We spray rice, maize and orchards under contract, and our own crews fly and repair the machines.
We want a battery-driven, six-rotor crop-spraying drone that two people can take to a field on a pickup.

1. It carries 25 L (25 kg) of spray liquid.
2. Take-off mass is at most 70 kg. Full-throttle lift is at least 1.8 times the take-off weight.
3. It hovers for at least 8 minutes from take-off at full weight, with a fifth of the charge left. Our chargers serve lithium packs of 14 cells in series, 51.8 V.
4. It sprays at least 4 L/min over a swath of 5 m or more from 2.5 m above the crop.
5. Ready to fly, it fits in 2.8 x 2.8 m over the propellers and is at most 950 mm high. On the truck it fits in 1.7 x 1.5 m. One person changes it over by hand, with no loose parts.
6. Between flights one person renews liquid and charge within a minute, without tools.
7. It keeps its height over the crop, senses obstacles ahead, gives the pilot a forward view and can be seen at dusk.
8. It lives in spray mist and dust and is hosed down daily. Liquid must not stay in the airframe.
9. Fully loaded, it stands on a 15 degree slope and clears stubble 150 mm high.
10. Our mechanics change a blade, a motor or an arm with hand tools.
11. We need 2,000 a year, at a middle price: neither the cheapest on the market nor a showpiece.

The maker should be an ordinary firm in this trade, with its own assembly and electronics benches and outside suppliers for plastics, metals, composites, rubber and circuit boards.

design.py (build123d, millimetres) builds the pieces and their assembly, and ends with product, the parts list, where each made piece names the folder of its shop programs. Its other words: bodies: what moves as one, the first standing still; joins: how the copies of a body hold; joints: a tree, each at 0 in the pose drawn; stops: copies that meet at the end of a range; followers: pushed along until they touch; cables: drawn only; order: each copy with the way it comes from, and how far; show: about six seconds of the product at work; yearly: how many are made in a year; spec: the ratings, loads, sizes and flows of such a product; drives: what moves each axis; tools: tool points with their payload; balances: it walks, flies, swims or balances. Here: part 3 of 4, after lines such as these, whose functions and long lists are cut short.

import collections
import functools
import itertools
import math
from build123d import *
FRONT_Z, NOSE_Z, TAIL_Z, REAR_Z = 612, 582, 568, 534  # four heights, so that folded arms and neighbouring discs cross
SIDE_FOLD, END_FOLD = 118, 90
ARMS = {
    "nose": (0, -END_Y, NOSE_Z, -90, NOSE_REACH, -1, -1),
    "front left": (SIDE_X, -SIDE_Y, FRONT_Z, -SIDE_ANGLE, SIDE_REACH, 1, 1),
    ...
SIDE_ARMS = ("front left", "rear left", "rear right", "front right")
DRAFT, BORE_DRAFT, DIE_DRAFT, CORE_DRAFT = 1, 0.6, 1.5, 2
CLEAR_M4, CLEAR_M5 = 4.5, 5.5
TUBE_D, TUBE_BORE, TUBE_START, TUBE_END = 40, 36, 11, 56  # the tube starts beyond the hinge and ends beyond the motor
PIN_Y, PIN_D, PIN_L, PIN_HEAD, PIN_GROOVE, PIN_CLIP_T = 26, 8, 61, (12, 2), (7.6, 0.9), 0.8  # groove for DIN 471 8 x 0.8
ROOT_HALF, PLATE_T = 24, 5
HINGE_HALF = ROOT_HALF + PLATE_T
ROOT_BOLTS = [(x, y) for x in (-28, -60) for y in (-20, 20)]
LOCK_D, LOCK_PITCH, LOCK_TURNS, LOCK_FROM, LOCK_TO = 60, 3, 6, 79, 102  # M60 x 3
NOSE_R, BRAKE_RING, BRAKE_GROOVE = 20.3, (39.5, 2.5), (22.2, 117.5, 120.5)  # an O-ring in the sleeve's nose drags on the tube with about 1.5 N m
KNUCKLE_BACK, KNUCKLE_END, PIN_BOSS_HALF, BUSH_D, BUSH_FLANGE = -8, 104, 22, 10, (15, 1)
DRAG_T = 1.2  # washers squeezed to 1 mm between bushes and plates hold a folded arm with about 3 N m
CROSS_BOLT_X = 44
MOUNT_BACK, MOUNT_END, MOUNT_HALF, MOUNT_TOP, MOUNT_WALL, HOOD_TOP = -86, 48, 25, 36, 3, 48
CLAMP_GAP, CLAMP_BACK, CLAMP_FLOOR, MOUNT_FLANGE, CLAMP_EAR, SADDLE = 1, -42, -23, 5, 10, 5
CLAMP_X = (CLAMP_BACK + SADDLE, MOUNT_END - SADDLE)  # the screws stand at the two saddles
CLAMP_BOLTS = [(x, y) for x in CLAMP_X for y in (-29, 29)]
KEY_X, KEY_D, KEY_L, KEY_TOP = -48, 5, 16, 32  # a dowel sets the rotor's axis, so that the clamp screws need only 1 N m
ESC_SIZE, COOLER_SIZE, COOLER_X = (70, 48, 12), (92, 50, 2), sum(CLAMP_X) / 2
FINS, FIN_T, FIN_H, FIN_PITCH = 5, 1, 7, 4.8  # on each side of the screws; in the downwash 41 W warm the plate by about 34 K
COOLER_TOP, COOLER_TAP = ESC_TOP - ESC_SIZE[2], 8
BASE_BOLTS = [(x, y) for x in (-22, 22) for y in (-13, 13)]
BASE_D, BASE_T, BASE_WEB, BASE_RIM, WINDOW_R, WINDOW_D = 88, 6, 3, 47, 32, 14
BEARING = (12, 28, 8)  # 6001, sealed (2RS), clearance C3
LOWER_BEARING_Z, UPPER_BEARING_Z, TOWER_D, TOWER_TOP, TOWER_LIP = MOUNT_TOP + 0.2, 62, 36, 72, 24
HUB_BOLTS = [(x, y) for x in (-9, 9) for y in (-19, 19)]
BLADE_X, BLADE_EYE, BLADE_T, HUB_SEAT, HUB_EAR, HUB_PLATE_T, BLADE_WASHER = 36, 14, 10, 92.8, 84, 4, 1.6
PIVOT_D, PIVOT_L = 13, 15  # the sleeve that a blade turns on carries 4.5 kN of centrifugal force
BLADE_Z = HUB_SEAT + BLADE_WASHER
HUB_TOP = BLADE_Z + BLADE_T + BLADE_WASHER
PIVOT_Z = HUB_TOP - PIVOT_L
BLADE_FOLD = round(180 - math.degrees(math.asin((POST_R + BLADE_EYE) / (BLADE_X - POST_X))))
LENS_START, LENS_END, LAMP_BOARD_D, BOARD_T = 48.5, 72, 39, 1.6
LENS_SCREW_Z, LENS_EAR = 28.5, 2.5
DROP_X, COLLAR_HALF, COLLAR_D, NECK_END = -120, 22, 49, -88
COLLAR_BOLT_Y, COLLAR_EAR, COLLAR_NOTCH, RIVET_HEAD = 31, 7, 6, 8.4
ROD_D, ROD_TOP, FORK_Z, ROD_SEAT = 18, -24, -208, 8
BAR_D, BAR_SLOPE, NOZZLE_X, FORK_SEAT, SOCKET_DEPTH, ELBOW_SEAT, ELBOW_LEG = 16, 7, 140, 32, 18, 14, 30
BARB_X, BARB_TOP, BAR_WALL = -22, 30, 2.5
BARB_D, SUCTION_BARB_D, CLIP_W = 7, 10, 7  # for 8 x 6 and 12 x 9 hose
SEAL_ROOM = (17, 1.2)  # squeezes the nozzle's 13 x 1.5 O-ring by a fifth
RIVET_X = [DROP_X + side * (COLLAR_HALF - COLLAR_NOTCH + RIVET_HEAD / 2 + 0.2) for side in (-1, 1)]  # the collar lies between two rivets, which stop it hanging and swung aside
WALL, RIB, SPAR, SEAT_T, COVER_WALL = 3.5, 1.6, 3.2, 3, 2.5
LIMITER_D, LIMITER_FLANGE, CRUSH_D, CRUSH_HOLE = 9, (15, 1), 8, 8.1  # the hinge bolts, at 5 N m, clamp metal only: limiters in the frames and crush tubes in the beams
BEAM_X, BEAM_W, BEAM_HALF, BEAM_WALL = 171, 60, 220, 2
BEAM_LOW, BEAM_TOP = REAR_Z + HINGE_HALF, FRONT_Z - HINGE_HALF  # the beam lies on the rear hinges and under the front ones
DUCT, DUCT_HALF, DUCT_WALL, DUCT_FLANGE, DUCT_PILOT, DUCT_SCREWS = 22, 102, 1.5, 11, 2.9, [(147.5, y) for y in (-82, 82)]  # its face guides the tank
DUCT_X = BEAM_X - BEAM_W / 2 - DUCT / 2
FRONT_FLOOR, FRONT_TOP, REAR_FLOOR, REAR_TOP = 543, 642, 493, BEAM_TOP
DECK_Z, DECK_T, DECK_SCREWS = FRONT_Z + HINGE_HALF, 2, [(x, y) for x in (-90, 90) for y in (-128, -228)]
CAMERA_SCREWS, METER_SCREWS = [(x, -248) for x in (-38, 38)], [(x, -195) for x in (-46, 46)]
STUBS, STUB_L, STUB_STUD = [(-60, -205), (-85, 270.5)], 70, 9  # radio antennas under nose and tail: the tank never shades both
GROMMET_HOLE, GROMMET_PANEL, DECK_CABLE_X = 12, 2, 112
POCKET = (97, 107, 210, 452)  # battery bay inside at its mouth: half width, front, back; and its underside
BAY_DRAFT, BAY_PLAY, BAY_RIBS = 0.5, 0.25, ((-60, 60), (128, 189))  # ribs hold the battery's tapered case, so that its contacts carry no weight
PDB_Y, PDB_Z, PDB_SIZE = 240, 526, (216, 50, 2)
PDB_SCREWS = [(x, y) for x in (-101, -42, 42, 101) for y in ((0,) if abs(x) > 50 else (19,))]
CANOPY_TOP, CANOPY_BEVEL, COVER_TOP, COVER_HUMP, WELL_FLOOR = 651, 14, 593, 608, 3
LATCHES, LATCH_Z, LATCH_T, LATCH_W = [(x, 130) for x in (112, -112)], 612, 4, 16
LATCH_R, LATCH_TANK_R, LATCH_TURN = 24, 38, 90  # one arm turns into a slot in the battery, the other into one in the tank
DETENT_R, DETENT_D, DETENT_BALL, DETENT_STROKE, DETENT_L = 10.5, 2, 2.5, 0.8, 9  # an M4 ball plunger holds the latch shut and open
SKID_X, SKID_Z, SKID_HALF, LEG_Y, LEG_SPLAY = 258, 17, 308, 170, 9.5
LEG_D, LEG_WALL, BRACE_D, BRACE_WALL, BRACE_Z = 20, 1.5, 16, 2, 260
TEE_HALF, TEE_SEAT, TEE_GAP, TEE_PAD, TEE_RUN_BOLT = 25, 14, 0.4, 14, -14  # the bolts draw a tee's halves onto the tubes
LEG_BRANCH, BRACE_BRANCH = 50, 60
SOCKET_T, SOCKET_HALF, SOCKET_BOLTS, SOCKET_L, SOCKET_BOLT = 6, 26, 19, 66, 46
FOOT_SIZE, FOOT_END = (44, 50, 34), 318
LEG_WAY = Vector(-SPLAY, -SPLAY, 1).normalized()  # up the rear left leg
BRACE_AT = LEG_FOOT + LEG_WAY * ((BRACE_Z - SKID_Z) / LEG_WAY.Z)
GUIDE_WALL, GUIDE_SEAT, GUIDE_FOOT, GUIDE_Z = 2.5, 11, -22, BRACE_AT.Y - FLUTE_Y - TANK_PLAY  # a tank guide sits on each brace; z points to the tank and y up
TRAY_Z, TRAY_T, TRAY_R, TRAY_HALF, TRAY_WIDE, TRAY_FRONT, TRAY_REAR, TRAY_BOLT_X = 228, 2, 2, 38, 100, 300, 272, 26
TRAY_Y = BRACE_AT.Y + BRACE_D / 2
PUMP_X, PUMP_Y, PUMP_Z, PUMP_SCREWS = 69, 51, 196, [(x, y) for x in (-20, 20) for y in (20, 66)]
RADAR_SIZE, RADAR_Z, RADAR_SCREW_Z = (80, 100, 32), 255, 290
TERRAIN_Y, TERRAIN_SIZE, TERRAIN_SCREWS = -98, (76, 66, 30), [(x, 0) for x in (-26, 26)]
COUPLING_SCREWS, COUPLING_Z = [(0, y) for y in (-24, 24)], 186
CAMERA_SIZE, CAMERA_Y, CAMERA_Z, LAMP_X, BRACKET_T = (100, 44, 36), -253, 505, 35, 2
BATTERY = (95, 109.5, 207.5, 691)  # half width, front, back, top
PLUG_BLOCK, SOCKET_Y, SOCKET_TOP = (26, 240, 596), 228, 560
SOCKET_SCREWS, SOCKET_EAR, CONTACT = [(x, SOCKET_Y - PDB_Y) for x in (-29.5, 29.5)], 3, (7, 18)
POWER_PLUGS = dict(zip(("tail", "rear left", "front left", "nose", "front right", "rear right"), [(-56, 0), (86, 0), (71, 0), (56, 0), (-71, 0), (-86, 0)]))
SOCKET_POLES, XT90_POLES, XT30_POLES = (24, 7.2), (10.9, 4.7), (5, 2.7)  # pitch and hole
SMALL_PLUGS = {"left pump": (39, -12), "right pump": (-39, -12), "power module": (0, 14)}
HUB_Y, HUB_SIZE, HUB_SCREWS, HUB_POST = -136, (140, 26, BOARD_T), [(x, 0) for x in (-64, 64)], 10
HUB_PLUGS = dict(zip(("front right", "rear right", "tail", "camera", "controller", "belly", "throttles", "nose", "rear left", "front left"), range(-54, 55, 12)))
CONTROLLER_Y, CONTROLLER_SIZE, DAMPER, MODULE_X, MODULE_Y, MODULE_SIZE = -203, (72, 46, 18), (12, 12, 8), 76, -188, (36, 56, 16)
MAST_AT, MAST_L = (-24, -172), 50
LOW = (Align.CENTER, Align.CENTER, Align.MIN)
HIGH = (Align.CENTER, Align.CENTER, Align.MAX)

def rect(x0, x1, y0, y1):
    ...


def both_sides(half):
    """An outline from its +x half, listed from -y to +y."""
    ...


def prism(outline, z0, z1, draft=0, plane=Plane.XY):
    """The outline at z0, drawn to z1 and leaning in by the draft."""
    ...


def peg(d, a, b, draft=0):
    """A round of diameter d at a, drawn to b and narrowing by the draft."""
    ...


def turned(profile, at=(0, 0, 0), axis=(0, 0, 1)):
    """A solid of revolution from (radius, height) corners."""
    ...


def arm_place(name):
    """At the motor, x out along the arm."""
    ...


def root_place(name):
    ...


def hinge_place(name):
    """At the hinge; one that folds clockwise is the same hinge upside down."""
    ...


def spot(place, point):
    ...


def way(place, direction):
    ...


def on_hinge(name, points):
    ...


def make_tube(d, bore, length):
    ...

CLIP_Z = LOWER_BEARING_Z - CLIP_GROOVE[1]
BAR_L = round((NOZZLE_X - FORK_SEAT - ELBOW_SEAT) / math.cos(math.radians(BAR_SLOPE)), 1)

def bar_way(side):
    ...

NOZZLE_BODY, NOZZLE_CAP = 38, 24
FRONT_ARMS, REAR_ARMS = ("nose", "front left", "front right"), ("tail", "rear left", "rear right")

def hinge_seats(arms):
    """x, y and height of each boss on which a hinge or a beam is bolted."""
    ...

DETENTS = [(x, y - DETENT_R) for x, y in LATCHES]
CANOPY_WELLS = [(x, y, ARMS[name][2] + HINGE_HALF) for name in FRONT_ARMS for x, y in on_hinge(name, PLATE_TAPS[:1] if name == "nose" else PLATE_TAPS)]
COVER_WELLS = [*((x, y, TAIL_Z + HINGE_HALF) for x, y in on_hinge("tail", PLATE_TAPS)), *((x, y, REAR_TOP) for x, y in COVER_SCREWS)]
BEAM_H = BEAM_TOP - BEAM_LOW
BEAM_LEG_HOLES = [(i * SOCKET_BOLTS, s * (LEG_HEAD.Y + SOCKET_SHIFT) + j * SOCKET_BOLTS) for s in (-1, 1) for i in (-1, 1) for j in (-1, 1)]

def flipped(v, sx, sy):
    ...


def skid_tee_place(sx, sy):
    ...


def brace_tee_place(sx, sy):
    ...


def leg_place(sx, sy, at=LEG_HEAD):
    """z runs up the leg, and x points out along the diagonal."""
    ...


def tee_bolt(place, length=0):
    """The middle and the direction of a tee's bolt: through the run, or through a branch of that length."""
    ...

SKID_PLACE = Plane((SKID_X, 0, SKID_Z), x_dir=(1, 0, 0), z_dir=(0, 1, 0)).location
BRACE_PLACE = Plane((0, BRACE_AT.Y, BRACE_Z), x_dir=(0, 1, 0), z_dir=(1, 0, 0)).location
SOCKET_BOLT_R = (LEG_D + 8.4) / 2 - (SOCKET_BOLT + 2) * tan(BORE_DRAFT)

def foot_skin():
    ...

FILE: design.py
def make_foot():
    with BuildPart() as foot:
        add(foot_skin())
        Cylinder(LEG_D / 2 - 0.35, FOOT_SIZE[1] - FOOT_END + SKID_HALF, align=LOW, mode=Mode.SUBTRACT)  # stretched over the skid
        with GridLocations(31, 21, 2, 2):
            add(peg(6, (0, 0, 0), (0, 0, 24), DRAFT), mode=Mode.SUBTRACT)  # cored out
    return foot.part


# ---------------------------------------------------------------- sheet pieces
def channel(half, height, t, r, width):
    """A strip along y, width across, with both ends bent up; its underside is at z = 0 and the ends' inner faces at +-half."""
    with BuildPart() as part:
        with BuildSketch(Plane.YZ):
            with Locations((0, height)):
                RectangleRounded(2 * (half + t), 2 * height, r + t)
                RectangleRounded(2 * half, 2 * (height - t), r, mode=Mode.SUBTRACT)
            Rectangle(4 * half, height, align=(Align.CENTER, Align.MIN), mode=Mode.INTERSECT)
        extrude(amount=width / 2, both=True)
    return part.part


TRAY_WING = (PUMP_Y - 10, 128)
TRAY_HOLES = [*((s * PUMP_X + x, PUMP_Y + y) for s in (-1, 1) for x, y in PUMP_SCREWS), *COUPLING_SCREWS, *((x, TERRAIN_Y + y) for x, y in TERRAIN_SCREWS)]
TRAY_WALL_HOLES = [(x, side, z) for x in (-TRAY_BOLT_X, TRAY_BOLT_X) for side, z in ((-1, BRACE_Z), (-1, RADAR_SCREW_Z), (1, BRACE_Z))]
TRAY_OPENINGS = [(0, 0, 28), (0, 84, 44)]


def make_pump_tray():
    with BuildPart() as tray:
        add(channel(TRAY_Y, TRAY_FRONT - TRAY_Z, TRAY_T, TRAY_R, 2 * TRAY_HALF))
        add(prism(rect(-50, 50, 0, 200), TRAY_REAR - TRAY_Z, TRAY_FRONT), mode=Mode.SUBTRACT)
        with BuildSketch():
            with Locations((0, sum(TRAY_WING) / 2)):
                RectangleRounded(2 * TRAY_WIDE, TRAY_WING[1] - TRAY_WING[0], 6)
        extrude(amount=TRAY_T)
        add([peg(d, (x, y, 0), (x, y, TRAY_T)) for x, y, d in [*TRAY_OPENINGS, *((*p, CLEAR_M4) for p in TRAY_HOLES)]], mode=Mode.SUBTRACT)
        add([peg(CLEAR_M4, (x, side * TRAY_Y, z - TRAY_Z), (x, side * (TRAY_Y + TRAY_T), z - TRAY_Z)) for x, side, z in TRAY_WALL_HOLES], mode=Mode.SUBTRACT)
    return tray.part


BRACKET_W, BRACKET_H, BRACKET_EYE = 18, FRONT_FLOOR - CAMERA_Z + 9, FRONT_FLOOR - CAMERA_Z


def make_camera_bracket():
    half = CAMERA_SIZE[0] / 2
    with BuildPart() as bracket:
        add(channel(half, BRACKET_H, BRACKET_T, BRACKET_T, BRACKET_W))
        add([peg(4, (0, x, 0), (0, x, BRACKET_T)) for x, _ in CAMERA_SCREWS], mode=Mode.SUBTRACT)
        add(peg(CLEAR_M4, (0, -half - 3, BRACKET_EYE), (0, half + 3, BRACKET_EYE)), mode=Mode.SUBTRACT)
    return bracket.part


# The deck also ties the tops of the three front hinges together: with the frame's floor it carries their moments.
DECK_POSTS, POST_L = on_hinge("nose", ROOT_BOLTS), DECK_Z - NOSE_Z - HINGE_HALF
DECK_OUTLINE = both_sides([(28, -272), (100, -236), *on_hinge("front left", [(-53, -28), (-53, 28)]), (100, -120)])
DECK_BOLTS = [at for name in FRONT_ARMS[1:] for at in on_hinge(name, ROOT_BOLTS[2:])]
DECK_CABLES = [(x, MODULE_Y) for x in (-DECK_CABLE_X, DECK_CABLE_X)]
DECK_HOLES = [*((*p, CLEAR_M5) for p in DECK_BOLTS + DECK_POSTS), *((*p, GROMMET_HOLE) for p in DECK_CABLES), *((*p, 4) for p in DECK_SCREWS), *((x, HUB_Y + y, 3.4) for x, y in HUB_SCREWS), (*MAST_AT, CLEAR_M4)]
DECK_SLOT = (18, -166, 52, 18)  # cables go down here


def make_avionics_deck():
    with BuildPart() as deck:
        with BuildSketch() as outline:
            Polygon(*DECK_OUTLINE, align=None)
            fillet(outline.vertices(), 6)
            with Locations(DECK_SLOT[:2]):
                SlotOverall(*DECK_SLOT[2:], mode=Mode.SUBTRACT)
            for x, y, d in DECK_HOLES:
                with Locations((x, y)):
                    Circle(d / 2, mode=Mode.SUBTRACT)
        extrude(amount=DECK_T)
    return deck.part


def make_board(size, screws, hole, pins=()):
    with BuildPart() as board:
        with BuildSketch():
            RectangleRounded(*size[:2], 3)
        extrude(amount=size[2])
        with Locations(*screws):
            Hole(hole / 2)
        for x, y, d in pins:
            with Locations((x, y)):
                Hole(d / 2)
    return board.part


def make_distribution_board():
    pins = [*((s * SOCKET_POLES[0] / 2, SOCKET_Y - PDB_Y, SOCKET_POLES[1]) for s in (-1, 1)), *((x, y + s * XT90_POLES[0] / 2, XT90_POLES[1]) for x, y in POWER_PLUGS.values() for s in (-1, 1))]
    pins += [(x, y + s * XT30_POLES[0] / 2, XT30_POLES[1]) for x, y in SMALL_PLUGS.values() for s in (-1, 1)]
    return make_board(PDB_SIZE, PDB_SCREWS + SOCKET_SCREWS, 3.7, pins)


def make_signal_board():
    return make_board(HUB_SIZE, HUB_SCREWS, 3.2)


# ---------------------------------------------------------------- bought units
PUMP_PORTS = {"in": -10, "out": 14}  # above the shaft
PUMP_L, PUMP_BARB = 115, 12


def make_pump_body():
    """The origin is on the shaft, at the face of the head."""
    foot = TRAY_Z - PUMP_Z
    with BuildPart() as body:
        with BuildSketch(Plane.XZ):
            RectangleRounded(56, 54, 10)
        extrude(amount=-42)
        add(peg(50, (0, 42, 0), (0, PUMP_L, 0)))
        add(prism(rect(-27, 27, 12, 74), foot, foot - 10))
        add([peg(d, (0, 0, PUMP_PORTS[port]), (0, -PUMP_BARB, PUMP_PORTS[port])) for port, d in (("in", SUCTION_BARB_D), ("out", BARB_D))])
        add([peg(d, (0, -PUMP_BARB, PUMP_PORTS[port]), (0, 12, PUMP_PORTS[port])) for port, d in (("in", 7.5), ("out", 4.5))], mode=Mode.SUBTRACT)
        add(peg(36, (0, 10, 2), (0, 16, 2)), mode=Mode.SUBTRACT)  # valve chamber
        add(turned([(0, 22), (14, 22), (14, 40), (3.03, 40), (3.03, 50), (15, 50), (15, 100), (3.03, 100), (3.03, PUMP_L), (0, PUMP_L)], axis=(0, 1, 0)), mode=Mode.SUBTRACT)
        add([peg(4, (x, y, foot), (x, y, foot - 8)) for x, y in PUMP_SCREWS], mode=Mode.SUBTRACT)
    return body.part


def make_pump_rotor():
    with BuildPart() as rotor:
        add(turned([(0, 26), (3, 26), (3, 50.1), (14.5, 50.1), (14.5, 99.9), (3, 99.9), (3, PUMP_L - 1), (0, PUMP_L - 1)], axis=(0, 1, 0)))
        add(peg(18, (2, 26, 0), (2, 36, 0)))  # eccentric
    return rotor.part


METER_Y, METER_INLET_X, METER_INLET_Z, METER_BACK = -186, 20, -112, 30
TEE_Y, TEE_Z = -120, {"rear": 518, "front": 502}  # the tees sit on the meter's outlet stems, outside the frame


def make_flow_meter():
    """Two channels, each with a shut-off valve; the origin is on the frame's underside."""
    with BuildPart() as meter:
        with BuildSketch():
            RectangleRounded(68, 2 * METER_BACK, 8)
        extrude(amount=-122)
        add(prism(rect(-28, 28, -24, 24), -122, -140, 25))
        add(prism(rect(-53, 53, METER_SCREWS[0][1] - METER_Y - 7, METER_SCREWS[0][1] - METER_Y + 7), 0, -3))
        add([peg(4, (x, y - METER_Y, 0), (x, y - METER_Y, -3)) for x, y in METER_SCREWS], mode=Mode.SUBTRACT)
        for side, z in zip((-1, 1), TEE_Z.values()):
            inlet, outlet = Vector(side * METER_INLET_X, METER_BACK + 10, METER_INLET_Z), Vector(0, TEE_Y - 5 - METER_Y, z - FRONT_FLOOR)
            corner, turn = (Vector(at.X, side * 14, at.Z) for at in (inlet, outlet))
            add([peg(BARB_D, inlet, inlet - Vector(0, 12, 0)), peg(8, outlet, turn)])
            add([peg(4.5, inlet, corner), peg(4.5, corner, turn), peg(4.5, turn, outlet), *(Solid.make_sphere(3).moved(Pos(p)) for p in (corner, turn))], mode=Mode.SUBTRACT)
    return meter.part


def make_hose_clip(barb, hose):
    """A one-ear clip, drawn as one with the hose's wall that it squeezes onto the barb."""
    with BuildPart() as clip:
        with BuildSketch():
            Circle(hose / 2 + 0.8)
            Rectangle(hose / 2 + 3, 3.5, align=(Align.MIN, Align.CENTER))
            Circle(barb / 2, mode=Mode.SUBTRACT)
        extrude(amount=CLIP_W)
    return clip.part


GROMMET_BORE, GROMMET_OD, GROMMET_FLANGE = 8, 16, 2


def make_grommet():
    """The panel's top lies on z = 0."""
    with BuildPart() as grommet:
        with Locations((0, 0, GROMMET_FLANGE / 2), (0, 0, -GROMMET_PANEL - GROMMET_FLANGE / 2)):
            Cylinder(GROMMET_OD / 2, GROMMET_FLANGE)
        fillet(grommet.edges(), 0.4 * GROMMET_FLANGE)
        Cylinder(GROMMET_HOLE / 2, GROMMET_PANEL, align=HIGH)  # the groove that the panel sits in
        with Locations((0, 0, GROMMET_FLANGE)):
            Cylinder(GROMMET_BORE / 2, GROMMET_PANEL + 2 * GROMMET_FLANGE, align=HIGH, mode=Mode.SUBTRACT)
        fillet(grommet.edges().filter_by(GeomType.CIRCLE).filter_by(lambda edge: abs(edge.radius - GROMMET_BORE / 2) < 0.01), 0.2 * GROMMET_FLANGE)
    return grommet.part


def make_o_ring(bore, cord):
    with BuildPart() as ring:
        Torus((bore + cord) / 2, cord / 2)
    return ring.part


TEE_ARM = 16


def make_hose_tee():
    with BuildPart() as tee:
        add([peg(13, (-TEE_ARM, 0, 0), (TEE_ARM, 0, 0)), peg(12.6, (0, 0, 0), (0, 0, -TEE_ARM))])
        add([peg(8, (-TEE_ARM, 0, 0), (TEE_ARM, 0, 0)), peg(7.9, (0, 0, 0), (0, 0, -TEE_ARM))], mode=Mode.SUBTRACT)
    return tee.part


def make_camera():
    half, face = CAMERA_SIZE[0] / 2, -CAMERA_SIZE[1] / 2
    with BuildPart() as camera:
        with BuildSketch(Plane.XZ):
            RectangleRounded(CAMERA_SIZE[0], CAMERA_SIZE[2], 12)
        extrude(amount=-face, both=True)
        add([peg(d, (x, face, 0), (x, face - 5, 0)) for x, d in ((-LAMP_X, 26), (0, 28), (LAMP_X, 26))])
        add([peg(18, (x, face - 2, 0), (x, face - 5, 0)) for x in (-LAMP_X, 0, LAMP_X)], mode=Mode.SUBTRACT)
        add([peg(4, (s * half, CAMERA_SCREWS[0][1] - CAMERA_Y, 0), (s * (half - 8), CAMERA_SCREWS[0][1] - CAMERA_Y, 0)) for s in (-1, 1)], mode=Mode.SUBTRACT)
    return camera.part


def make_camera_glass():
    with BuildPart() as glass:
        add(turned([(0, 0), (9, 0), (9, 3), (5, 4.5), (0, 5)]))
    return glass.part


RADAR_TAPS = [(x, z - RADAR_Z) for x, side, z in TRAY_WALL_HOLES if side < 0]


def make_radar(size, taps):
    """A sealed radar that looks along +z, with tapped holes in its back."""
    with BuildPart() as radar:
        with BuildSketch():
            RectangleRounded(*size[:2], 8)
        extrude(amount=size[2] - 6)
        with BuildSketch(Plane.XY.offset(size[2] - 6)):
            RectangleRounded(size[0] - 4, size[1] - 4, 7)
        extrude(amount=6, taper=25)  # radome
        with Locations(*taps):
            Cylinder(2, 10, align=LOW, mode=Mode.SUBTRACT)
    return radar.part


CONTACT_X = (-SOCKET_POLES[0] / 2, SOCKET_POLES[0] / 2)


def make_battery():
    half, front, back, top = BATTERY
    with BuildPart() as battery:
        with BuildSketch(Plane.XY.offset(REAR_TOP)) as case:
            with Locations((0, (front + back) / 2)):
                RectangleRounded(2 * half, back - front, 8)
        extrude(amount=top - REAR_TOP)
        extrude(case.sketch, amount=POCKET[3] + WALL - REAR_TOP, taper=BAY_DRAFT)
        chamfer(battery.edges().group_by(Axis.Z)[0] + battery.edges().group_by(Axis.Z)[-1], 3)
        add(prism(rect(-PLUG_BLOCK[0], PLUG_BLOCK[0], back - 2, PLUG_BLOCK[1]), SOCKET_TOP, PLUG_BLOCK[2]))
        r, deep = CONTACT[0] / 2 + 0.02, CONTACT[1] + 2
        add([turned([(0, 0), (4.5, 0), (4, 1), (4, 4), (r, 5), (r, deep), (0, deep)], (x, SOCKET_Y, SOCKET_TOP)) for x in CONTACT_X], mode=Mode.SUBTRACT)  # the live contacts lie out of a finger's reach
        add(prism(rect(-64, 64, front + 14, back - 14), top - 26, top, -8), mode=Mode.SUBTRACT)
        add(prism(rect(-70, 70, (front + back) / 2 - 11, (front + back) / 2 + 11), top - 2, top + 12, 8))  # handle
        with Locations(*((x, y, LATCH_Z - 1) for x, y in LATCHES)):
            Cylinder(LATCH_R + 2, LATCH_T + 3, align=LOW, mode=Mode.SUBTRACT)  # latch slots
    return battery.part


def make_battery_socket():
    """Its ears are screwed through the board into the frame; its pins float 0.5 mm."""
    mouth, r = SOCKET_TOP - PDB_Z - PDB_SIZE[2], CONTACT[0] / 2
    with BuildPart() as socket:
        with BuildSketch():
            SlotOverall(48, 22)
        extrude(amount=mouth - 0.5)
        with BuildSketch():
            SlotCenterToCenter(2 * SOCKET_SCREWS[1][0], 9)
            with Locations(*((x, 0) for x, _ in SOCKET_SCREWS)):
                Circle(1.85, mode=Mode.SUBTRACT)
        extrude(amount=SOCKET_EAR)
        add([turned([(0, -1), (r, -1), (r, CONTACT[1] - 2), (r - 1, CONTACT[1]), (0, CONTACT[1])], (x, 0, mouth)) for x in CONTACT_X])
    return socket.part


XT90, XT30 = (10, 21, 28), (5.2, 10.2, 20)

THROTTLE_PLUG, CAMERA_PLUG, SIGNAL_PLUG, SUPPLY_PLUG, CONTROLLER_PLUG = (8.2, 7, 20), (8.4, 9, 20), (8.4, 11, 20), (12.8, 9.8, 20), (12.5, 11.4, 20)  # JST JWPF with 2, 3, 4, 6 and 8 poles


def make_plug(size):
    """A mated pair of plugs, keyed by two cut corners."""
    with BuildPart() as plug:
        with BuildSketch() as outline:
            Rectangle(*size[:2])
            chamfer(outline.vertices().group_by(Axis.Y)[0], min(size[:2]) / 4)
        extrude(amount=size[2])
    return plug.part


def make_lead_grommet():
    """Lines the way of the phase leads through mount and base; the origin is under the mount's roof."""
    with BuildPart() as grommet:
        add(turned([(5.5, -1.5), (9.5, -1.5), (9.5, 0), (8, 0), (8, MOUNT_WALL - 0.5), (7, MOUNT_WALL - 0.5), (7, MOUNT_WALL + BASE_T), (5.5, MOUNT_WALL + BASE_T)]))
    return grommet.part


def make_antenna():
    with BuildPart() as antenna:
        add(turned([(0, -8), (2, -8), (2, 0), (23, 0), (23, 9), (18, 14), (0, 14)]))
    return antenna.part


def make_stub_antenna():
    """The origin is on the frame's underside."""
    with BuildPart() as antenna:
        add(turned([(0, STUB_STUD), (3, STUB_STUD), (3, 0), (6, 0), (6, -6), (4.5, -9), (3.5, 2 - STUB_L), (2, -STUB_L), (0, -STUB_L)]))
    return antenna.part


# ---------------------------------------------------------------- standard parts
CAP_HEADS = {3: (5.5, 3, 2.5), 4: (7, 4, 3), 5: (8.5, 5, 4)}
NUTS = {4: (7, 3.2, 5, 6.6), 5: (8, 4.7, 6.2, 7.5)}


def make_cap_screw(d, length):
    head, high, key = CAP_HEADS[d]
    with BuildPart() as screw:
        add(turned([(0, -length), (0.38 * d, -length), (d / 2, 0.12 * d - length), (d / 2, 0), (head / 2, 0), (head / 2, 0.9 * high), (0.45 * head, high), (0, high)]))
        with BuildSketch(Plane.XY.offset(high)):
            RegularPolygon(key / 2, 6, major_radius=False)
        extrude(amount=-0.55 * high, mode=Mode.SUBTRACT)
    return screw.part


def make_button_screw(length):
    """ISO 7380, M8."""
    with BuildPart() as screw:
        add(turned([(0, -length), (3.4, -length), (4, 0.6 - length), (4, 0), (7, 0), (7, 0.7), (6.3, 1.8), (4.8, 3.4), (2.9, 4.4), (0, 4.4)]))
        with BuildSketch(Plane.XY.offset(4.4)):
            RegularPolygon(2.5, 6, major_radius=False)
        extrude(amount=-2.6, mode=Mode.SUBTRACT)
    return screw.part


def make_tapping_screw(length):
    with BuildPart() as screw:
        add(turned([(0, -length), (0.35, -length), (1.75, 2.8 - length), (1.75, 0), (3.3, 0), (3.3, 1.7), (2.25, 2.9), (0, 2.9)]))
        with Locations((0, 0, 2.9)):
            with PolarLocations(0, 2, 0, 180):
                Box(3.4, 0.8, 3, mode=Mode.SUBTRACT)
    return screw.part


def make_lock_nut(d):
    flats, hexagon, high, collar = NUTS[d]
    with BuildPart() as nut:
        with BuildSketch():
            RegularPolygon(flats / 2, 6, major_radius=False)
        extrude(amount=hexagon)
        add(turned([(0, hexagon), (collar / 2, hexagon), (collar / 2 - 0.5, high), (0, high)]))
        Hole(d / 2)
    return nut.part


def make_bearing_outer():
    with BuildPart() as ring:
        add(turned([(8.85, 0.4), (12, 0.4), (12, 0), (13.7, 0), (14, 0.3), (14, 7.7), (13.7, 8), (12, 8), (12, 7.6), (8.85, 7.6)]))
    return ring.part


def make_bearing_inner():
    return make_tube(17.1, BEARING[0], BEARING[2])


def make_dowel():
    with BuildPart() as pin:
        Cylinder((KEY_D + 0.02) / 2, KEY_L, align=HIGH)
        chamfer(pin.edges().filter_by(GeomType.CIRCLE), 0.6)
    return pin.part


def make_hinge_pin():
    """The origin is under the head."""
    r, head, groove, grip = PIN_D / 2, PIN_HEAD[0] / 2, PIN_GROOVE[0] / 2, -2 * HINGE_HALF
    with BuildPart() as pin:
        add(turned([(0, -PIN_L), (r - 0.6, -PIN_L), (r, 0.6 - PIN_L), (r, grip - PIN_GROOVE[1]), (groove, grip - PIN_GROOVE[1]), (groove, grip), (r, grip), (r, 0), (head, 0), (head, PIN_HEAD[1]), (0, PIN_HEAD[1])]))
    return pin.part


def make_limiter():
    """The origin is where its flange meets the plastic."""
    flange, thick = LIMITER_FLANGE[0] / 2, LIMITER_FLANGE[1]
    with BuildPart() as limiter:
        add(turned([(2.65, -thick), (flange, -thick), (flange, 0), (LIMITER_D / 2, 0), (LIMITER_D / 2, SEAT_T - 0.3), (LIMITER_D / 2 - 0.2, SEAT_T), (2.65, SEAT_T)]))
    return limiter.part


def make_blade_spring():
    """A curved washer, drawn as it sits: it is 2.6 high when free."""
    d, bore, thick = 22, PIVOT_D + 0.4, 0.4
    rise = BLADE_WASHER - thick
    r = (d * d / 4 + rise * rise) / (2 * rise)
    with BuildPart() as spring:
        with BuildSketch(Plane.XZ):
            with Locations((0, rise - r)):
                Circle(r + thick)
                Circle(r, mode=Mode.SUBTRACT)
        extrude(amount=d, both=True)
        Cylinder(d / 2, 2 * BLADE_WASHER + 1, mode=Mode.INTERSECT)
        Hole(bore / 2)
    return spring.part


def make_plunger_body():
    with BuildPart() as body:
        Cylinder(2, DETENT_L, align=HIGH)
        chamfer(body.edges().filter_by(GeomType.CIRCLE), 0.3)
        Cylinder(DETENT_BALL / 2 + 0.05, 0.6 * DETENT_L, align=HIGH, mode=Mode.SUBTRACT)  # room for ball and spring
        with Locations((0, 0, -DETENT_L)):
            Box(8, 0.6, 0.7, align=LOW, mode=Mode.SUBTRACT)
    return body.part


def make_plunger_ball():
    with BuildPart() as ball:
        with Locations((0, 0, DETENT_STROKE - DETENT_BALL / 2)):
            Sphere(DETENT_BALL / 2)
    return ball.part


def make_thin_nut():
    """ISO 4035, M6."""
    with BuildPart() as nut:
        with BuildSketch():
            RegularPolygon(5, 6, major_radius=False)
        extrude(amount=3)
        Hole(3)
    return nut.part


def make_flanged_bush():
    with BuildPart() as bush:
        add(turned([(4, -9), (4.55, -9), (BUSH_D / 2, -8.2), (BUSH_D / 2, 0), (BUSH_FLANGE[0] / 2, 0), (BUSH_FLANGE[0] / 2, BUSH_FLANGE[1]), (4.3, BUSH_FLANGE[1]), (4, 0.7)]))
    return bush.part


def make_circlip(groove, thick, width, lug, gap):
    inner, eye = groove / 2, gap / 2 + lug / 2
    with BuildPart() as ring:
        with BuildSketch():
            with Locations((0, 0.2 * width)):
                Circle(inner + 0.8 * width)
            with Locations((-eye, -0.6 * inner), (eye, -0.6 * inner)):
                Rectangle(lug, inner + lug, align=(Align.CENTER, Align.MAX))
            Circle(inner + lug, mode=Mode.INTERSECT)
            Circle(inner, mode=Mode.SUBTRACT)
            Rectangle(gap, inner + 2 * lug, align=(Align.CENTER, Align.MAX), mode=Mode.SUBTRACT)
            with Locations(*((x, -math.sqrt((inner + lug / 2) ** 2 - eye ** 2)) for x in (-eye, eye))):
                Circle(lug / 4, mode=Mode.SUBTRACT)
        extrude(amount=thick)
    return ring.part


def make_blind_rivet():
    with BuildPart() as rivet:
        add(turned([(0, 0.5), (1.2, 0.5), (1.2, 3.5), (RIVET_HEAD / 2 - 0.4, 3.5), (RIVET_HEAD / 2, 3.1), (RIVET_HEAD / 2, 0), (2, 0), (2, -2.1), (2.9, -3.6), (2.15, -6), (1.8, -7.6), (0, -7.6)]))
    return rivet.part


def make_standoff(d, length, flats, depth):
    with BuildPart() as standoff:
        with BuildSketch():
            RegularPolygon(flats / 2, 6, major_radius=False, rotation=30)
        extrude(amount=length)
        with Locations((0, 0, 0), (0, 0, length - depth)):
            Cylinder(d / 2, depth, align=LOW, mode=Mode.SUBTRACT)
    return standoff.part


# ---------------------------------------------------------------- where the copies go, and in what order
PLACES, BODIES = collections.defaultdict(list), collections.defaultdict(list, frame=[])
JOINS, JOINTS, STOPS, FOLLOWERS, DRIVES, ORDER = [], [], [], [], [], []
UP, DOWN, AHEAD = Vector(0, 0, 1), Vector(0, 0, -1), Vector(0, -1, 0)
WASHER_T = {4: 0.8, 5: 1}


def xyz(v):
    return [round(c, 4) for c in Vector(v)]


def facing(at, direction):
    return Plane(Vector(at), z_dir=direction).location


def put(piece, place=Location(), body="frame"):
    """Sets one more copy of a piece on a body, and gives that copy's name."""
    PLACES[piece].append(place)
    BODIES[body].append(f"{piece}-{len(PLACES[piece])}")
    return BODIES[body][-1]


def step(copies, direction=None, travel=0, beyond=()):
    """One step of the assembly; beyond lists further moves on the way out."""
    way_in = {"path": [xyz(Vector(direction) * travel), *map(xyz, beyond)]} if beyond else {"from": xyz(direction), "travel": round(travel)} if direction else {}
    return {"put": [copies] if isinstance(copies, str) else list(copies), **way_in}


def built_aside(name, steps, direction, travel):
    return [{"group": name, "steps": steps}, step(f"@{name}", direction, travel)]


def screws(piece, heads, direction, body="frame", beyond=()):
    """The step that drives these screws from that direction."""
    length = float(piece.split("x")[-1])
    return step([put(piece, facing(at, direction), body) for at in heads], direction, length + 5, beyond)


def bolted(piece, heads, direction, grip, body="frame", washer=False, beyond=(), sunk=0):
    """The steps for bolts through that grip, with lock nuts."""
    d, feet = int(piece.split("M")[-1][0]), [Vector(at) - direction * grip for at in heads]
    steps = [screws(piece, heads, direction, body, [direction * sunk] if sunk else ())]
    if washer:
        steps.append(step([put(f"Washer M{d}", facing(at, -direction), body) for at in feet], -direction, 18, beyond))
    return [*steps, step([put(f"Lock nut M{d}", facing(at - direction * WASHER_T[d] * washer, -direction), body) for at in feet], -direction, 16, beyond)]


def hose_clips(owner, places, direction, piece="Hose clip", body="frame"):
    """The step that crimps a clip on each of these barbs."""
    clips = [put(piece, facing(at, direction), body) for at in places]
    JOINS.extend([clip, owner, "crimp"] for clip in clips)
    return step(clips, direction, 15)


def grommets(owner, places, z):
    rings = [put("Grommet", Pos(x, y, z)) for x, y in places]
    JOINS.extend([ring, owner, "snap"] for ring in rings)
    return step(rings, DOWN, 15)


def joint(name, kind, on, at, axis, **words):
    JOINTS.append({"name": name, "type": kind, "on": on, "moves": name, "at": xyz(at), "axis": xyz(axis), **words})


def motor_steps(name):
    """The name of the mount's copy, and the steps that build the mount with its motor."""
    place, arm, rotor = arm_place(name), f"{name} arm", f"{name} rotor"
    spun, seats = place * Rot(0, 0, 90), (UPPER_BEARING_Z, LOWER_BEARING_Z)
    base, stator, mount = (put(piece, place, arm) for piece in ("Motor base", "Stator", "Motor mount"))
    bell, shaft, ring = (put(piece, spun, rotor) for piece in ("Motor bell", "Motor shaft", "Magnet ring"))
    bearings = [[put("Bearing outer ring", place * Pos(0, 0, z), arm), put("Bearing inner ring", place * Pos(0, 0, z), rotor)] for z in seats]
    spacers = [put(piece, place * Pos(0, 0, LOWER_BEARING_Z + BEARING[2]), body) for piece, body in (("Bearing spacer", arm), ("Inner spacer", rotor))]
    dowel = put("Mount dowel", place * Pos(KEY_X, 0, KEY_TOP), arm)
    clip = put("Circlip", spun * Pos(0, 0, CLIP_Z), rotor)
    grommet = put("Lead grommet", place * Pos(WINDOW_R, 0, MOUNT_TOP - MOUNT_WALL), arm)
    JOINS.extend([[grommet, mount, "press"], [stator, base, "glue"], [ring, bell, "glue"], [shaft, bell, "press"], [clip, shaft, "snap"], *([inner, shaft, "press"] for _, inner in bearings)])
    JOINS.extend([[dowel, mount, "press"], *([outer, base, "press"] for outer, _ in bearings)])  # the base is warmed to take the outer rings; the lower inner ring is backed while the shaft goes in
    joint(rotor, "hinge", arm, place.position, UP * ARMS[name][6])
    DRIVES.append({"joint": rotor, "by": [stator, ring], "rated": 4, "peak": 8, "speed": 25200})  # 100 rpm/V gives 0.095 N m an ampere: 42 A and 84 A; hover takes 3.85 N m
    return mount, [
        step(base), step(bearings[0], DOWN, 45), step(spacers, DOWN, 35), step(bearings[1], DOWN, 15), step(stator, UP, 30),
        *built_aside(rotor, [step(bell), step(shaft, UP, 55), step(ring, DOWN, 10)], UP, 50),
        step(clip, DOWN, 10), step(mount, DOWN, 25), step(grommet, DOWN, 45), step(dowel, DOWN, 35),
        screws("Cap screw M4x10", [spot(place, (x, y, MOUNT_TOP - MOUNT_WALL)) for x, y in BASE_BOLTS], DOWN, arm),
    ]


FOLDED_BLADE, PARKED = 88, {"front": 12, "rear": 55}  # both blades lie back along the arm; a side rotor is turned to clear tank and frame
SLEEVE_OPEN, SLEEVE_OFF, DROP_SWING, END_STOW = 360 * LOCK_TURNS, 3240, 90, 45


def propeller_steps(name):
    spun, rotor = arm_place(name) * Rot(0, 0, 90), f"{name} rotor"
    hub, eyes = put("Propeller hub", spun, rotor), [spun * Rot(0, 0, turn) * Pos(BLADE_X, 0, 0) for turn in (0, 180)]
    sleeves, under, over = ([put(piece, eye * Pos(0, 0, z), rotor) for eye in eyes] for piece, z in (("Blade sleeve", PIVOT_Z), ("Blade spring", HUB_SEAT), ("Blade washer", BLADE_Z + BLADE_T)))
    blades = []
    for n, (eye, washer, back) in enumerate(zip(eyes, under, (UP, DOWN)), 1):
        blades.append(put("Anticlockwise blade" if ARMS[name][6] > 0 else "Clockwise blade", eye * Pos(0, 0, BLADE_Z), f"{name} blade {n}"))
        joint(f"{name} blade {n}", "hinge", rotor, eye.position, back, range=[-BLADE_FOLD, BLADE_FOLD], holds_by=[washer, blades[-1]])
        STOPS.extend({"joint": f"{name} blade {n}", "at": end, "between": [blades[-1], hub]} for end in (-BLADE_FOLD, BLADE_FOLD))
    return [
        step(hub, UP, 10), screws("Cap screw M4x12", [spot(spun, (x, y, HUB_EAR)) for x, y in HUB_BOLTS], UP, rotor),
        step(sleeves, UP, 20), step(under, UP, 20), step(blades, UP, 30), step(over, UP, 10), step(put("Hub plate", spun * Pos(0, 0, HUB_TOP), rotor), UP, 20),
        screws("Button screw M8x30", [spot(eye, (0, 0, HUB_TOP + HUB_PLATE_T)) for eye in eyes], UP, rotor),
    ]


def drop_steps(name, tube):
    """The twin nozzle drop of a side arm."""
    place, drop, out = arm_place(name) * Pos(DROP_X, 0, 0), f"{name} drop", way(arm_place(name), (1, 0, 0))
    fork_place, collar_place = place * Pos(0, 0, FORK_Z), place * Rot(0, 0, 90 - 90 * ARMS[name][5])
    rivet, keeper = (put("Stop rivet", arm_place(name) * Pos(x, 0, TUBE_D / 2), f"{name} arm") for x in RIVET_X)
    collar, fork, rod = put("Drop collar", collar_place, drop), put("Drop fork", fork_place, drop), put("Drop rod", fork_place * Pos(0, 0, ROD_SEAT), drop)
    JOINS.extend([[rivet, tube, "stake"], [keeper, tube, "stake"]])
    JOINS.extend([[rod, collar, "glue"], [rod, fork, "glue"]])
    steps = [step(fork), hose_clips(fork, [spot(fork_place, (BARB_X, 0, 16))], UP, body=drop), step(rod, UP, 35), step(collar, UP, 70)]
    for turn in (0, 180):
        half = fork_place * Rot(0, 0, turn)
        elbow_place, along = half * Pos(FORK_SEAT + ELBOW_SEAT, 0, 0) * Pos(bar_way(1) * BAR_L), way(half, bar_way(1))
        bar, elbow = put("Spray bar", facing(spot(half, (FORK_SEAT, 0, 0)), along), drop), put("Spray elbow", elbow_place, drop)
        JOINS.extend([[bar, fork, "weld"], [bar, elbow, "weld"]])  # spin welds, nylon to nylon
        nozzle = [put(piece, elbow_place * Pos(0, 0, -ELBOW_LEG - z), drop) for piece, z in (("Nozzle body", 0), ("Nozzle cap", NOZZLE_BODY), ("Nozzle tip", NOZZLE_BODY))]
        seal = put("Nozzle seal", elbow_place * Pos(0, 0, SEAL_ROOM[1] / 2 - ELBOW_LEG), drop)
        steps += [step(bar, along, 30), step(elbow, along, 30), step(seal, DOWN, 10), step(nozzle, DOWN, 20)]
    joint(drop, "hinge", f"{name} arm", place.position, out * ARMS[name][5], range=[-DROP_SWING, 0], holds_by=[collar, tube])
    STOPS.extend({"joint": drop, "at": end, "between": [collar, rivet]} for end in (-DROP_SWING, 0))
    return [step(rivet, UP, 15), *built_aside(drop, steps, out, 380), step(keeper, UP, 15), *bolted("Cap screw M4x20", [spot(collar_place, (0, COLLAR_BOLT_Y, COLLAR_EAR))], UP, 2 * COLLAR_EAR, drop)]


def ready_to_fold(name, spun=0):
    """Blades folded and parked, sleeve unscrewed, and the drop of a front arm swung aside."""
    pose = {f"{name} blade 1": FOLDED_BLADE, f"{name} blade 2": FOLDED_BLADE, f"{name} rotor": spun + PARKED.get(name.split()[0], 0) * ARMS[name][5] * ARMS[name][6], f"{name} sleeve": SLEEVE_OPEN}
    return {**pose, f"{name} drop": -DROP_SWING} if name.startswith("front") else pose


def folded(name, angle=SIDE_FOLD):
    return {**ready_to_fold(name), f"{name} arm": angle}


# Nose and tail arms reach their stops at 90 degrees only while the side arms beside them stand clear, as for service.
# With the side arms stowed they are set at END_STOW, where their drag washers hold them.
FOLD_AFTER = {"nose": folded("front right"), "tail": folded("rear right", 30), "rear left": folded("front left"), "rear right": folded("front right")}


def arm_steps(name, frame):
    """One whole arm with its hinge, as it is built on the bench."""
    hinge, place, arm = hinge_place(name), arm_place(name), f"{name} arm"
    out, top = way(place, (1, 0, 0)), way(hinge, UP)
    knuckle = put("Knuckle", hinge, arm)
    bushes = [put("Hinge bush", facing(spot(hinge, (0, PIN_Y, side * PIN_BOSS_HALF)), top * side), arm) for side in (1, -1)]
    tube = put("Side arm tube" if name in SIDE_ARMS else f"{name.capitalize()} arm tube", place, arm)
    sleeve = put("Lock sleeve", root_place(name) * Rot(0, 90, 0), f"{name} sleeve")
    brake = put("Sleeve ring", root_place(name) * Rot(0, 90, 0) * Pos(0, 0, sum(BRAKE_GROOVE[1:]) / 2), f"{name} sleeve")
    eye, side = spot(hinge, (0, PIN_Y, 0)), way(hinge, (0, 1, 0))
    root, pin = put("Hinge root", hinge), put("Hinge pin", Pos(eye + UP * HINGE_HALF))
    pin_clip = put("Pin circlip", Plane(eye + DOWN * (HINGE_HALF + PIN_CLIP_T), x_dir=UP.cross(side), z_dir=UP).location)
    drags = [put("Drag washer", facing(eye + top * end * ((PIN_BOSS_HALF + BUSH_FLANGE[1] + ROOT_HALF - DRAG_T) / 2), top * end)) for end in (1, -1)]
    plates = [put("Hinge plate", hinge * Pos(0, 0, z)) for z in (ROOT_HALF, -HINGE_HALF)]
    mount, motor = motor_steps(name)
    clamp, cooler = put("Mount clamp", place, arm), put("Cooling plate", place * Pos(COOLER_X, 0, COOLER_TOP - COOLER_SIZE[2]), arm)
    controller = put("Speed controller", place * Pos(COOLER_X, 0, COOLER_TOP), arm)
    lens, lamp = put("Lamp lens", place * Rot(0, 90, 0), arm), put("Lamp board", place * Pos(TUBE_END, 0, 0) * Rot(0, 90, 0), arm)
    JOINS.extend([*([bush, knuckle, "press"] for bush in bushes), *([pin, plate, "press"] for plate in plates), [tube, knuckle, "glue"],
                  [pin_clip, pin, "snap"], [brake, sleeve, "snap"], [controller, cooler, "glue"], [lamp, lens, "glue"]])
    fold = SIDE_FOLD if name in SIDE_ARMS else END_FOLD
    joint(arm, "hinge", "frame", eye, top, range=[0, fold], after={**FOLD_AFTER.get(name, {}), **ready_to_fold(name)}, holds_by=[drags[0], bushes[0]])
    joint(f"{name} sleeve", "screw", arm, hinge.position, out, pitch=LOCK_PITCH, range=[0, SLEEVE_OFF], comes_out=True, holds_by=[brake, tube])
    STOPS.extend([{"joint": arm, "at": 0, "between": [knuckle, root]}, {"joint": arm, "at": fold, "between": [knuckle, root if name in SIDE_ARMS else frame]}, {"joint": f"{name} sleeve", "at": 0, "between": [sleeve, root]}])
    return [
        step(knuckle), step(bushes[0], top, 15), step(bushes[1], -top, 15), step(tube, out, 110),
        *bolted("Cap screw M4x55", [spot(root_place(name), (CROSS_BOLT_X, 0, ROOT_HALF))], UP, 2 * ROOT_HALF, arm),
        step(root, -out, 100), step(drags[0], top, 10), step(plates[0], top, 15), step(drags[1], -top, 10), step(plates[1], -top, 15), step(pin, UP, 70), step(pin_clip, DOWN, 10),
        *built_aside(f"{name} sleeve", [step(sleeve), step(brake, out, 10)], out, ARMS[name][4] + 20),
        *(drop_steps(name, tube) if name in SIDE_ARMS else []),
        *built_aside(f"{name} motor", motor, UP, 40), step(clamp, DOWN, 30), screws("Cap screw M4x20", [spot(place, (x, y, -CLAMP_EAR)) for x, y in CLAMP_BOLTS], DOWN, arm),
        *built_aside(f"{name} controller", [step(cooler), step(controller, UP, 10)], DOWN, 20),
        screws("Cap screw M4x8", [spot(place, (x, 0, COOLER_TOP - COOLER_SIZE[2])) for x in CLAMP_X], DOWN, arm, [DOWN * 2 * FIN_H]),
        *built_aside(f"{name} lamp", [step(lens), step(lamp, -out, 15)], out, 20), screws("Cap screw M3x8", [spot(place, (LENS_START + LENS_EAR, 0, LENS_SCREW_Z))], out, arm),
        *propeller_steps(name),
    ]


def power_board_steps():
    top = PDB_Z + PDB_SIZE[2]
    board = put("Distribution board", Pos(0, PDB_Y, PDB_Z))
    arm_plugs = [put("Arm plug", Pos(x, PDB_Y + y, top) * Rot(0, 0, 180)) for x, y in POWER_PLUGS.values()]  # XT90: minus at the cut corners, aft; plus at the flat end, forward
    plugs = [put("Battery socket", Pos(0, SOCKET_Y, top)), *arm_plugs, *(put("Small plug", Pos(x, PDB_Y + y, top)) for x, y in SMALL_PLUGS.values())]
    JOINS.extend([plug, board, "solder"] for plug in plugs)  # a plug is drawn as one with its socket; only the socket is soldered
    return [
        *built_aside("power board", [step(board), step(plugs, UP, 10)], UP, 70), screws("Tapping screw 3.5x13", [(x, PDB_Y + y, top) for x, y in PDB_SCREWS], UP),
        screws("Tapping screw 3.5x16", [(x, PDB_Y + y, top + SOCKET_EAR) for x, y in SOCKET_SCREWS], UP),
    ]


def frame_steps(frame, arms, cables, stub, floor):
    """What goes into a bare frame: limiters, grommets and an antenna."""
    limiters = [put("Limiter", Pos(x, y, z - SEAT_T)) for x, y, z in hinge_seats(arms)]
    JOINS.extend([limiter, frame, "press"] for limiter in limiters)
    return [step(limiters, DOWN, 50), grommets(frame, cables, floor + GROMMET_PANEL), step(put("Stub antenna", Pos(*stub, floor)), DOWN, 15), step(put("Thin nut M6", Pos(*stub, floor + WALL)), UP, 15)]


def beam_steps(side):
    place = Rot(0, 0, 90 - 90 * side)
    beam, pad = put("Side beam", place * Pos(BEAM_X, 0, BEAM_LOW + BEAM_H / 2)), put("Tank pad", place * Pos(BEAM_X, 0, BEAM_TOP))
    JOINS.append([pad, beam, "glue"])
    return built_aside(f"{'left' if side > 0 else 'right'} beam", [step(beam), step(pad, UP, 10)], UP, 140)


def crush_tubes(seats):
    return step([put("Crush tube", Pos(x, y, BEAM_LOW)) for x, y, _ in seats], UP, 25)


def duct_steps():
    return [
        *(step(put("Cable duct", Rot(0, 0, 90 - 90 * side) * Pos(DUCT_X, 0, BEAM_LOW + BEAM_H / 2)), (-side, 0, 0), 25) for side in (1, -1)),
        screws("Tapping screw 3.5x13", [(side * x, y, BEAM_TOP + DUCT_WALL) for side in (1, -1) for x, y in DUCT_SCREWS], UP),
    ]


SIDE_STACK, UNDER_SEAT = 2 * HINGE_HALF + BEAM_H, SEAT_T + LIMITER_FLANGE[1]


def hinge_bolt_steps(piece, seats, stack):
    """Bolts down through a stack that stands on these seats, with their nuts on the limiters under the frame."""
    return bolted(piece, [(x, y, z + stack) for x, y, z in seats], UP, stack + UNDER_SEAT)


def rear_arm_steps(name, frame):
    """Each arm is bolted down before the next comes."""
    seats, steps = hinge_seats([name]), built_aside(f"{name} arm", arm_steps(name, frame), UP, 140)
    if name == "tail":
        return steps + hinge_bolt_steps("Cap screw M5x70", seats, 2 * HINGE_HALF)
    steps += [*beam_steps(1 if "left" in name else -1), crush_tubes(seats)]
    spreaders = [put("Large washer M5", Pos(x, y, BEAM_TOP)) for x, y, _ in seats]  # they reach over the beam's webs
    return [*steps, step(spreaders, UP, 10), *hinge_bolt_steps("Cap screw M5x90", seats, SIDE_STACK + WASHER_T[5])]


def front_arm_steps(name, frame):
    """The nose hinge is bolted from below, into the deck's posts; the side hinges' inner bolts go in with the deck."""
    seats = hinge_seats([name])
    if name == "nose":
        steps = built_aside("nose arm", arm_steps(name, frame), AHEAD, 140)
        return [*steps, step([put("Deck post", Pos(x, y, DECK_Z - POST_L)) for x, y in DECK_POSTS], UP, 70), screws("Cap screw M5x70", [(x, y, z - UNDER_SEAT) for x, y, z in seats], DOWN)]
    outer = [seat for seat in seats if seat[:2] not in DECK_BOLTS]
    return [crush_tubes(seats), *built_aside(f"{name} arm", arm_steps(name, frame), UP, 140), *hinge_bolt_steps("Cap screw M5x90", outer, SIDE_STACK)]


def cross_bolt(at, direction, half, piece="Cap screw M4x35"):
    return bolted(piece, [at + direction * half], direction, 2 * half)


def tee_steps(kind, place):
    return [step(put(f"{hand} {kind} half", place), way(place, (0, side, 0)), 25) for hand, side in (("Left", 1), ("Right", -1))]


def gear_side_steps(sx):
    """One skid with its two legs."""
    skid = put("Skid", Rot(0, 0, 90 - 90 * sx) * SKID_PLACE)
    steps = [step(skid)]
    for sy in (-1, 1):
        low, high, head, up, end = skid_tee_place(sx, sy), brace_tee_place(sx, sy), leg_place(sx, sy), flipped(LEG_WAY, sx, sy), Vector(0, sy, 0)
        foot = put("Foot", Plane((sx * SKID_X, sy * (FOOT_END - FOOT_SIZE[1]), SKID_Z), x_dir=(1, 0, 0), z_dir=end).location)
        JOINS.append([foot, skid, "press"])
        steps += [
            *tee_steps("skid tee", low), *cross_bolt(*tee_bolt(low), TEE_PAD), step(foot, end, 50),
            step(put("Leg" if sx == sy else "Mirrored leg", head), up, 50), *cross_bolt(*tee_bolt(low, LEG_BRANCH), TEE_PAD),
            *tee_steps("brace tee", high), *cross_bolt(*tee_bolt(high), TEE_PAD),
            step(put("Leg socket", head), up, 80), *cross_bolt(spot(head, (0, 0, -SOCKET_BOLT)), way(head, (0, 1, 0)), SOCKET_BOLT_R),
        ]
    return steps


def gear_steps():
    steps = [*gear_side_steps(1), step([put("Brace", Rot(0, 0, turn) * BRACE_PLACE) for turn in (0, 180)], (-1, 0, 0), 60), *built_aside("right skid", gear_side_steps(-1), (-1, 0, 0), 60)]
    for sx in (1, -1):
        for sy in (-1, 1):
            steps += cross_bolt(*tee_bolt(brace_tee_place(sx, sy), BRACE_BRANCH), TEE_PAD - (LEG_D - BRACE_D) / 2, "Cap screw M4x30")
    steps = built_aside("landing gear", steps, DOWN, 350)
    for side in (1, -1):
        for row, beyond in ((-SOCKET_BOLTS, [(-side * 35, 0, 0), DOWN * 560]), (SOCKET_BOLTS, [(side * 150, 0, 0)])):
            heads = [(side * (BEAM_X + x), y, BEAM_LOW + BEAM_WALL) for x, y in BEAM_LEG_HOLES if x == row]
            steps += bolted("Cap screw M4x16", heads, UP, BEAM_WALL + SOCKET_T, washer=True, beyond=beyond, sunk=BEAM_H)
    return steps


def tray_steps():
    steps, outside = [step(put("Pump tray", Pos(0, 0, TRAY_Z)))], TRAY_Y + TRAY_T
    for name, side in (("left pump", 1), ("right pump", -1)):
        place = Pos(side * PUMP_X, PUMP_Y, PUMP_Z)
        pump = [put("Pump", place), put("Pump rotor", place, name)]
        joint(name, "hinge", "frame", place.position, AHEAD)
        DRIVES.append({"joint": name, "by": pump, "rated": 0.2, "peak": 0.4, "speed": 21000})
        barb = {port: spot(place, (0, -2, z)) for port, z in PUMP_PORTS.items()}
        steps += [step(pump, DOWN, 20), hose_clips(pump[0], [barb["in"]], AHEAD, "Suction clip"), hose_clips(pump[0], [barb["out"]], AHEAD)]
    socket = put("Outlet socket", Pos(0, 0, TRAY_Z))
    steps += [step([socket, put("Outlet seal", Pos(0, 0, TRAY_Z)), put("Terrain radar", Pos(0, TERRAIN_Y, TRAY_Z) * Rot(0, 180, 0))], DOWN, 20), screws("Cap screw M4x8", [(x, y, TRAY_Z + TRAY_T) for x, y in TRAY_HOLES], UP)]
    steps += [hose_clips(socket, [(side * 21, 0, COUPLING_Z)], (side, 0, 0), "Suction clip") for side in (1, -1)]
    pair, through_bay, well = (-TRAY_BOLT_X, TRAY_BOLT_X), [AHEAD * -45, UP * 600], BRACE_AT.Y - GUIDE_SEAT
    rear, front = (put("Tank guide", Plane((0, side * BRACE_AT.Y, BRACE_Z), x_dir=(side, 0, 0), z_dir=(0, -side, 0)).location) for side in (1, -1))
    return [
        *built_aside("pump tray", steps, DOWN, 100), step(rear, AHEAD, 45, [UP * 600]), screws("Cap screw M4x30", [(x, well, BRACE_Z) for x in pair], AHEAD, beyond=[AHEAD * 45, UP * 600]),
        step([put("Lock nut M4", facing((x, outside, BRACE_Z), -AHEAD)) for x in pair], -AHEAD, 16),
        step(put("Forward radar", Plane((0, -outside, RADAR_Z), x_dir=(1, 0, 0), z_dir=AHEAD).location), AHEAD, 40), screws("Cap screw M4x8", [(x, -TRAY_Y, RADAR_SCREW_Z) for x in pair], -AHEAD, beyond=through_bay),
        step(front, -AHEAD, 45, [UP * 600]), screws("Cap screw M4x30", [(x, -well, BRACE_Z) for x in pair], -AHEAD, beyond=through_bay),
    ]


def nose_steps():
    """Flow meter and camera, under the nose."""
    y, cheek = CAMERA_SCREWS[0][1], CAMERA_SIZE[0] / 2 + BRACKET_T
    camera = [put("Camera", Pos(0, CAMERA_Y, CAMERA_Z)), *(put("Camera glass", facing((x, CAMERA_Y - CAMERA_SIZE[1] / 2 - 2, CAMERA_Z), AHEAD)) for x in (-LAMP_X, 0, LAMP_X))]
    meter = put("Flow meter", Pos(0, METER_Y, FRONT_FLOOR))
    inlets = hose_clips(meter, [(x, METER_Y + METER_BACK + 1.5, FRONT_FLOOR + METER_INLET_Z) for x in (-METER_INLET_X, METER_INLET_X)], -AHEAD)
    tees = [put("Hose tee", Pos(0, TEE_Y, z) * Rot(-90, 0, 0)) for z in TEE_Z.values()]
    JOINS.extend([tee, meter, "press"] for tee in tees)  # push-in fittings
    return [
        *built_aside("flow meter", [step(meter), inlets, step(tees, -AHEAD, 20)], DOWN, 20), screws("Tapping screw 3.5x13", [(x, y, FRONT_FLOOR - 3) for x, y in METER_SCREWS], DOWN),
        step(put("Camera bracket", Plane((0, y, FRONT_FLOOR), x_dir=(0, 1, 0), z_dir=DOWN).location), DOWN, 20), screws("Tapping screw 3.5x13", [(x, y, FRONT_FLOOR - BRACKET_T) for x, y in CAMERA_SCREWS], DOWN),
        step(camera, AHEAD, 60), *(screws("Cap screw M4x8", [(side * cheek, y, CAMERA_Z)], (side, 0, 0)) for side in (1, -1)),
    ]


DECK_TOP = DECK_Z + DECK_T
HUB_Z, CONTROLLER_Z, HUB_PLUG_Y = DECK_TOP + HUB_POST, DECK_TOP + DAMPER[2], HUB_Y - 6
# Each pin-out has a pole count of its own, so that no lead fits a socket that would harm it.
HUB_PLUG_KINDS = {**dict.fromkeys(ARMS, "Throttle plug"), "camera": "Camera plug", "belly": "Signal plug", "controller": "Supply plug", "throttles": "Controller plug"}


def avionics_steps():
    deck, controller = put("Avionics deck", Pos(0, 0, DECK_Z)), put("Flight controller", Pos(0, CONTROLLER_Y, CONTROLLER_Z))
    dampers = [put("Damper", Pos(x, CONTROLLER_Y + y, DECK_TOP)) for x in (-28, 28) for y in (-15, 15)]
    modules = [put("Receiver", Pos(MODULE_X, MODULE_Y, DECK_TOP)), put("Power module", Pos(-MODULE_X, MODULE_Y, DECK_TOP))]
    board, plugs = put("Signal board", Pos(0, HUB_Y, HUB_Z)), [put(HUB_PLUG_KINDS[name], Pos(x, HUB_PLUG_Y, HUB_Z + BOARD_T)) for name, x in HUB_PLUGS.items()]
    JOINS.extend([*([copy, deck, "glue"] for copy in dampers + modules), *([damper, controller, "glue"] for damper in dampers), *([plug, board, "solder"] for plug in plugs)])
    posts = [(x, HUB_Y + y) for x, y in HUB_SCREWS]
    steps = [
        step(deck), grommets(deck, DECK_CABLES, DECK_TOP), step(dampers + modules, UP, 10), step(controller, UP, 20),
        step([put("Board standoff", Pos(x, y, DECK_TOP)) for x, y in posts], UP, 30), screws("Cap screw M3x6", [(x, y, DECK_Z) for x, y in posts], DOWN),
        *built_aside("signal board", [step(board), step(plugs, UP, 10)], UP, 30), screws("Cap screw M3x6", [(x, y, HUB_Z + BOARD_T) for x, y in posts], UP),
        step(put("Antenna mast", Pos(*MAST_AT, DECK_TOP)), UP, 30), screws("Cap screw M4x8", [(*MAST_AT, DECK_Z)], DOWN), step(put("Satellite antenna", Pos(*MAST_AT, DECK_TOP + MAST_L)), UP, 15),
    ]
    return [
        *built_aside("avionics", steps, UP, 40), *hinge_bolt_steps("Cap screw M5x100", [(x, y, BEAM_LOW) for x, y in DECK_BOLTS], SIDE_STACK + DECK_T),
        screws("Cap screw M5x10", [(x, y, DECK_TOP) for x, y in DECK_POSTS], UP), screws("Tapping screw 3.5x13", [(x, y, DECK_TOP) for x, y in DECK_SCREWS], UP),
    ]


def cover_steps():
    """The covers go on last, and come off with tank, battery and latches in place."""
    return [
        step(put("Rear cover"), UP, 130), screws("Tapping screw 3.5x13", [(x, y, z + WELL_FLOOR) for x, y, z in COVER_WELLS[2:]], UP),
        step(put("Canopy"), UP, 130), screws("Cap screw M4x8", [(x, y, z + WELL_FLOOR) for x, y, z in CANOPY_WELLS + COVER_WELLS[:2]], UP),
    ]

def latch_steps(frame):
    steps, pressed = [], DETENT_STROKE - (DETENT_BALL - math.sqrt(DETENT_BALL ** 2 - DETENT_D ** 2)) / 2  # the ball, as it sits in a dimple
    for name, (x, y), detent in zip(LATCH_NAMES, LATCHES, DETENTS):
        at, stack, axis = Vector(x, y, LATCH_Z), LATCH_T + 0.6, UP * math.copysign(1, x)
        latch = put("Battery latch", Pos(at) if x > 0 else Pos(at + UP * LATCH_T) * Rot(0, 180, 0), name)
        spring = put("Wave washer", Pos(at + UP * LATCH_T))
        plunger = [put("Ball plunger", Pos(*detent, LATCH_Z)), put("Plunger ball", Pos(*detent, LATCH_Z - pressed), f"{name} ball")]
        joint(name, "hinge", "frame", at, axis, range=[0, LATCH_TURN], holds_by=[plunger[1], latch])
        joint(f"{name} ball", "slide", "frame", (*detent, LATCH_Z), DOWN, range=[round(-pressed, 2), round(DETENT_STROKE - pressed, 2)])
        FOLLOWERS.append({"joint": f"{name} ball", "between": [plunger[1], latch], "toward": -1})
        STOPS.extend({"joint": name, "at": end, "between": [latch, frame]} for end in (0, LATCH_TURN))
        steps += [
            {**step(latch, UP, 120), "turn": {"at": xyz(at), "axis": xyz(axis), "angle": LATCH_TURN}}, step(spring, UP, 20),
            *bolted("Cap screw M4x16", [at + UP * stack], UP, stack + WALL, washer=True, beyond=[DOWN * 125]), step(plunger, DOWN, 125),
        ]
    return steps


LATCH_NAMES = ("left latch", "right latch")
TANK_LIFT, BATTERY_LIFT, CAP_OPEN = 420, 150, 2520
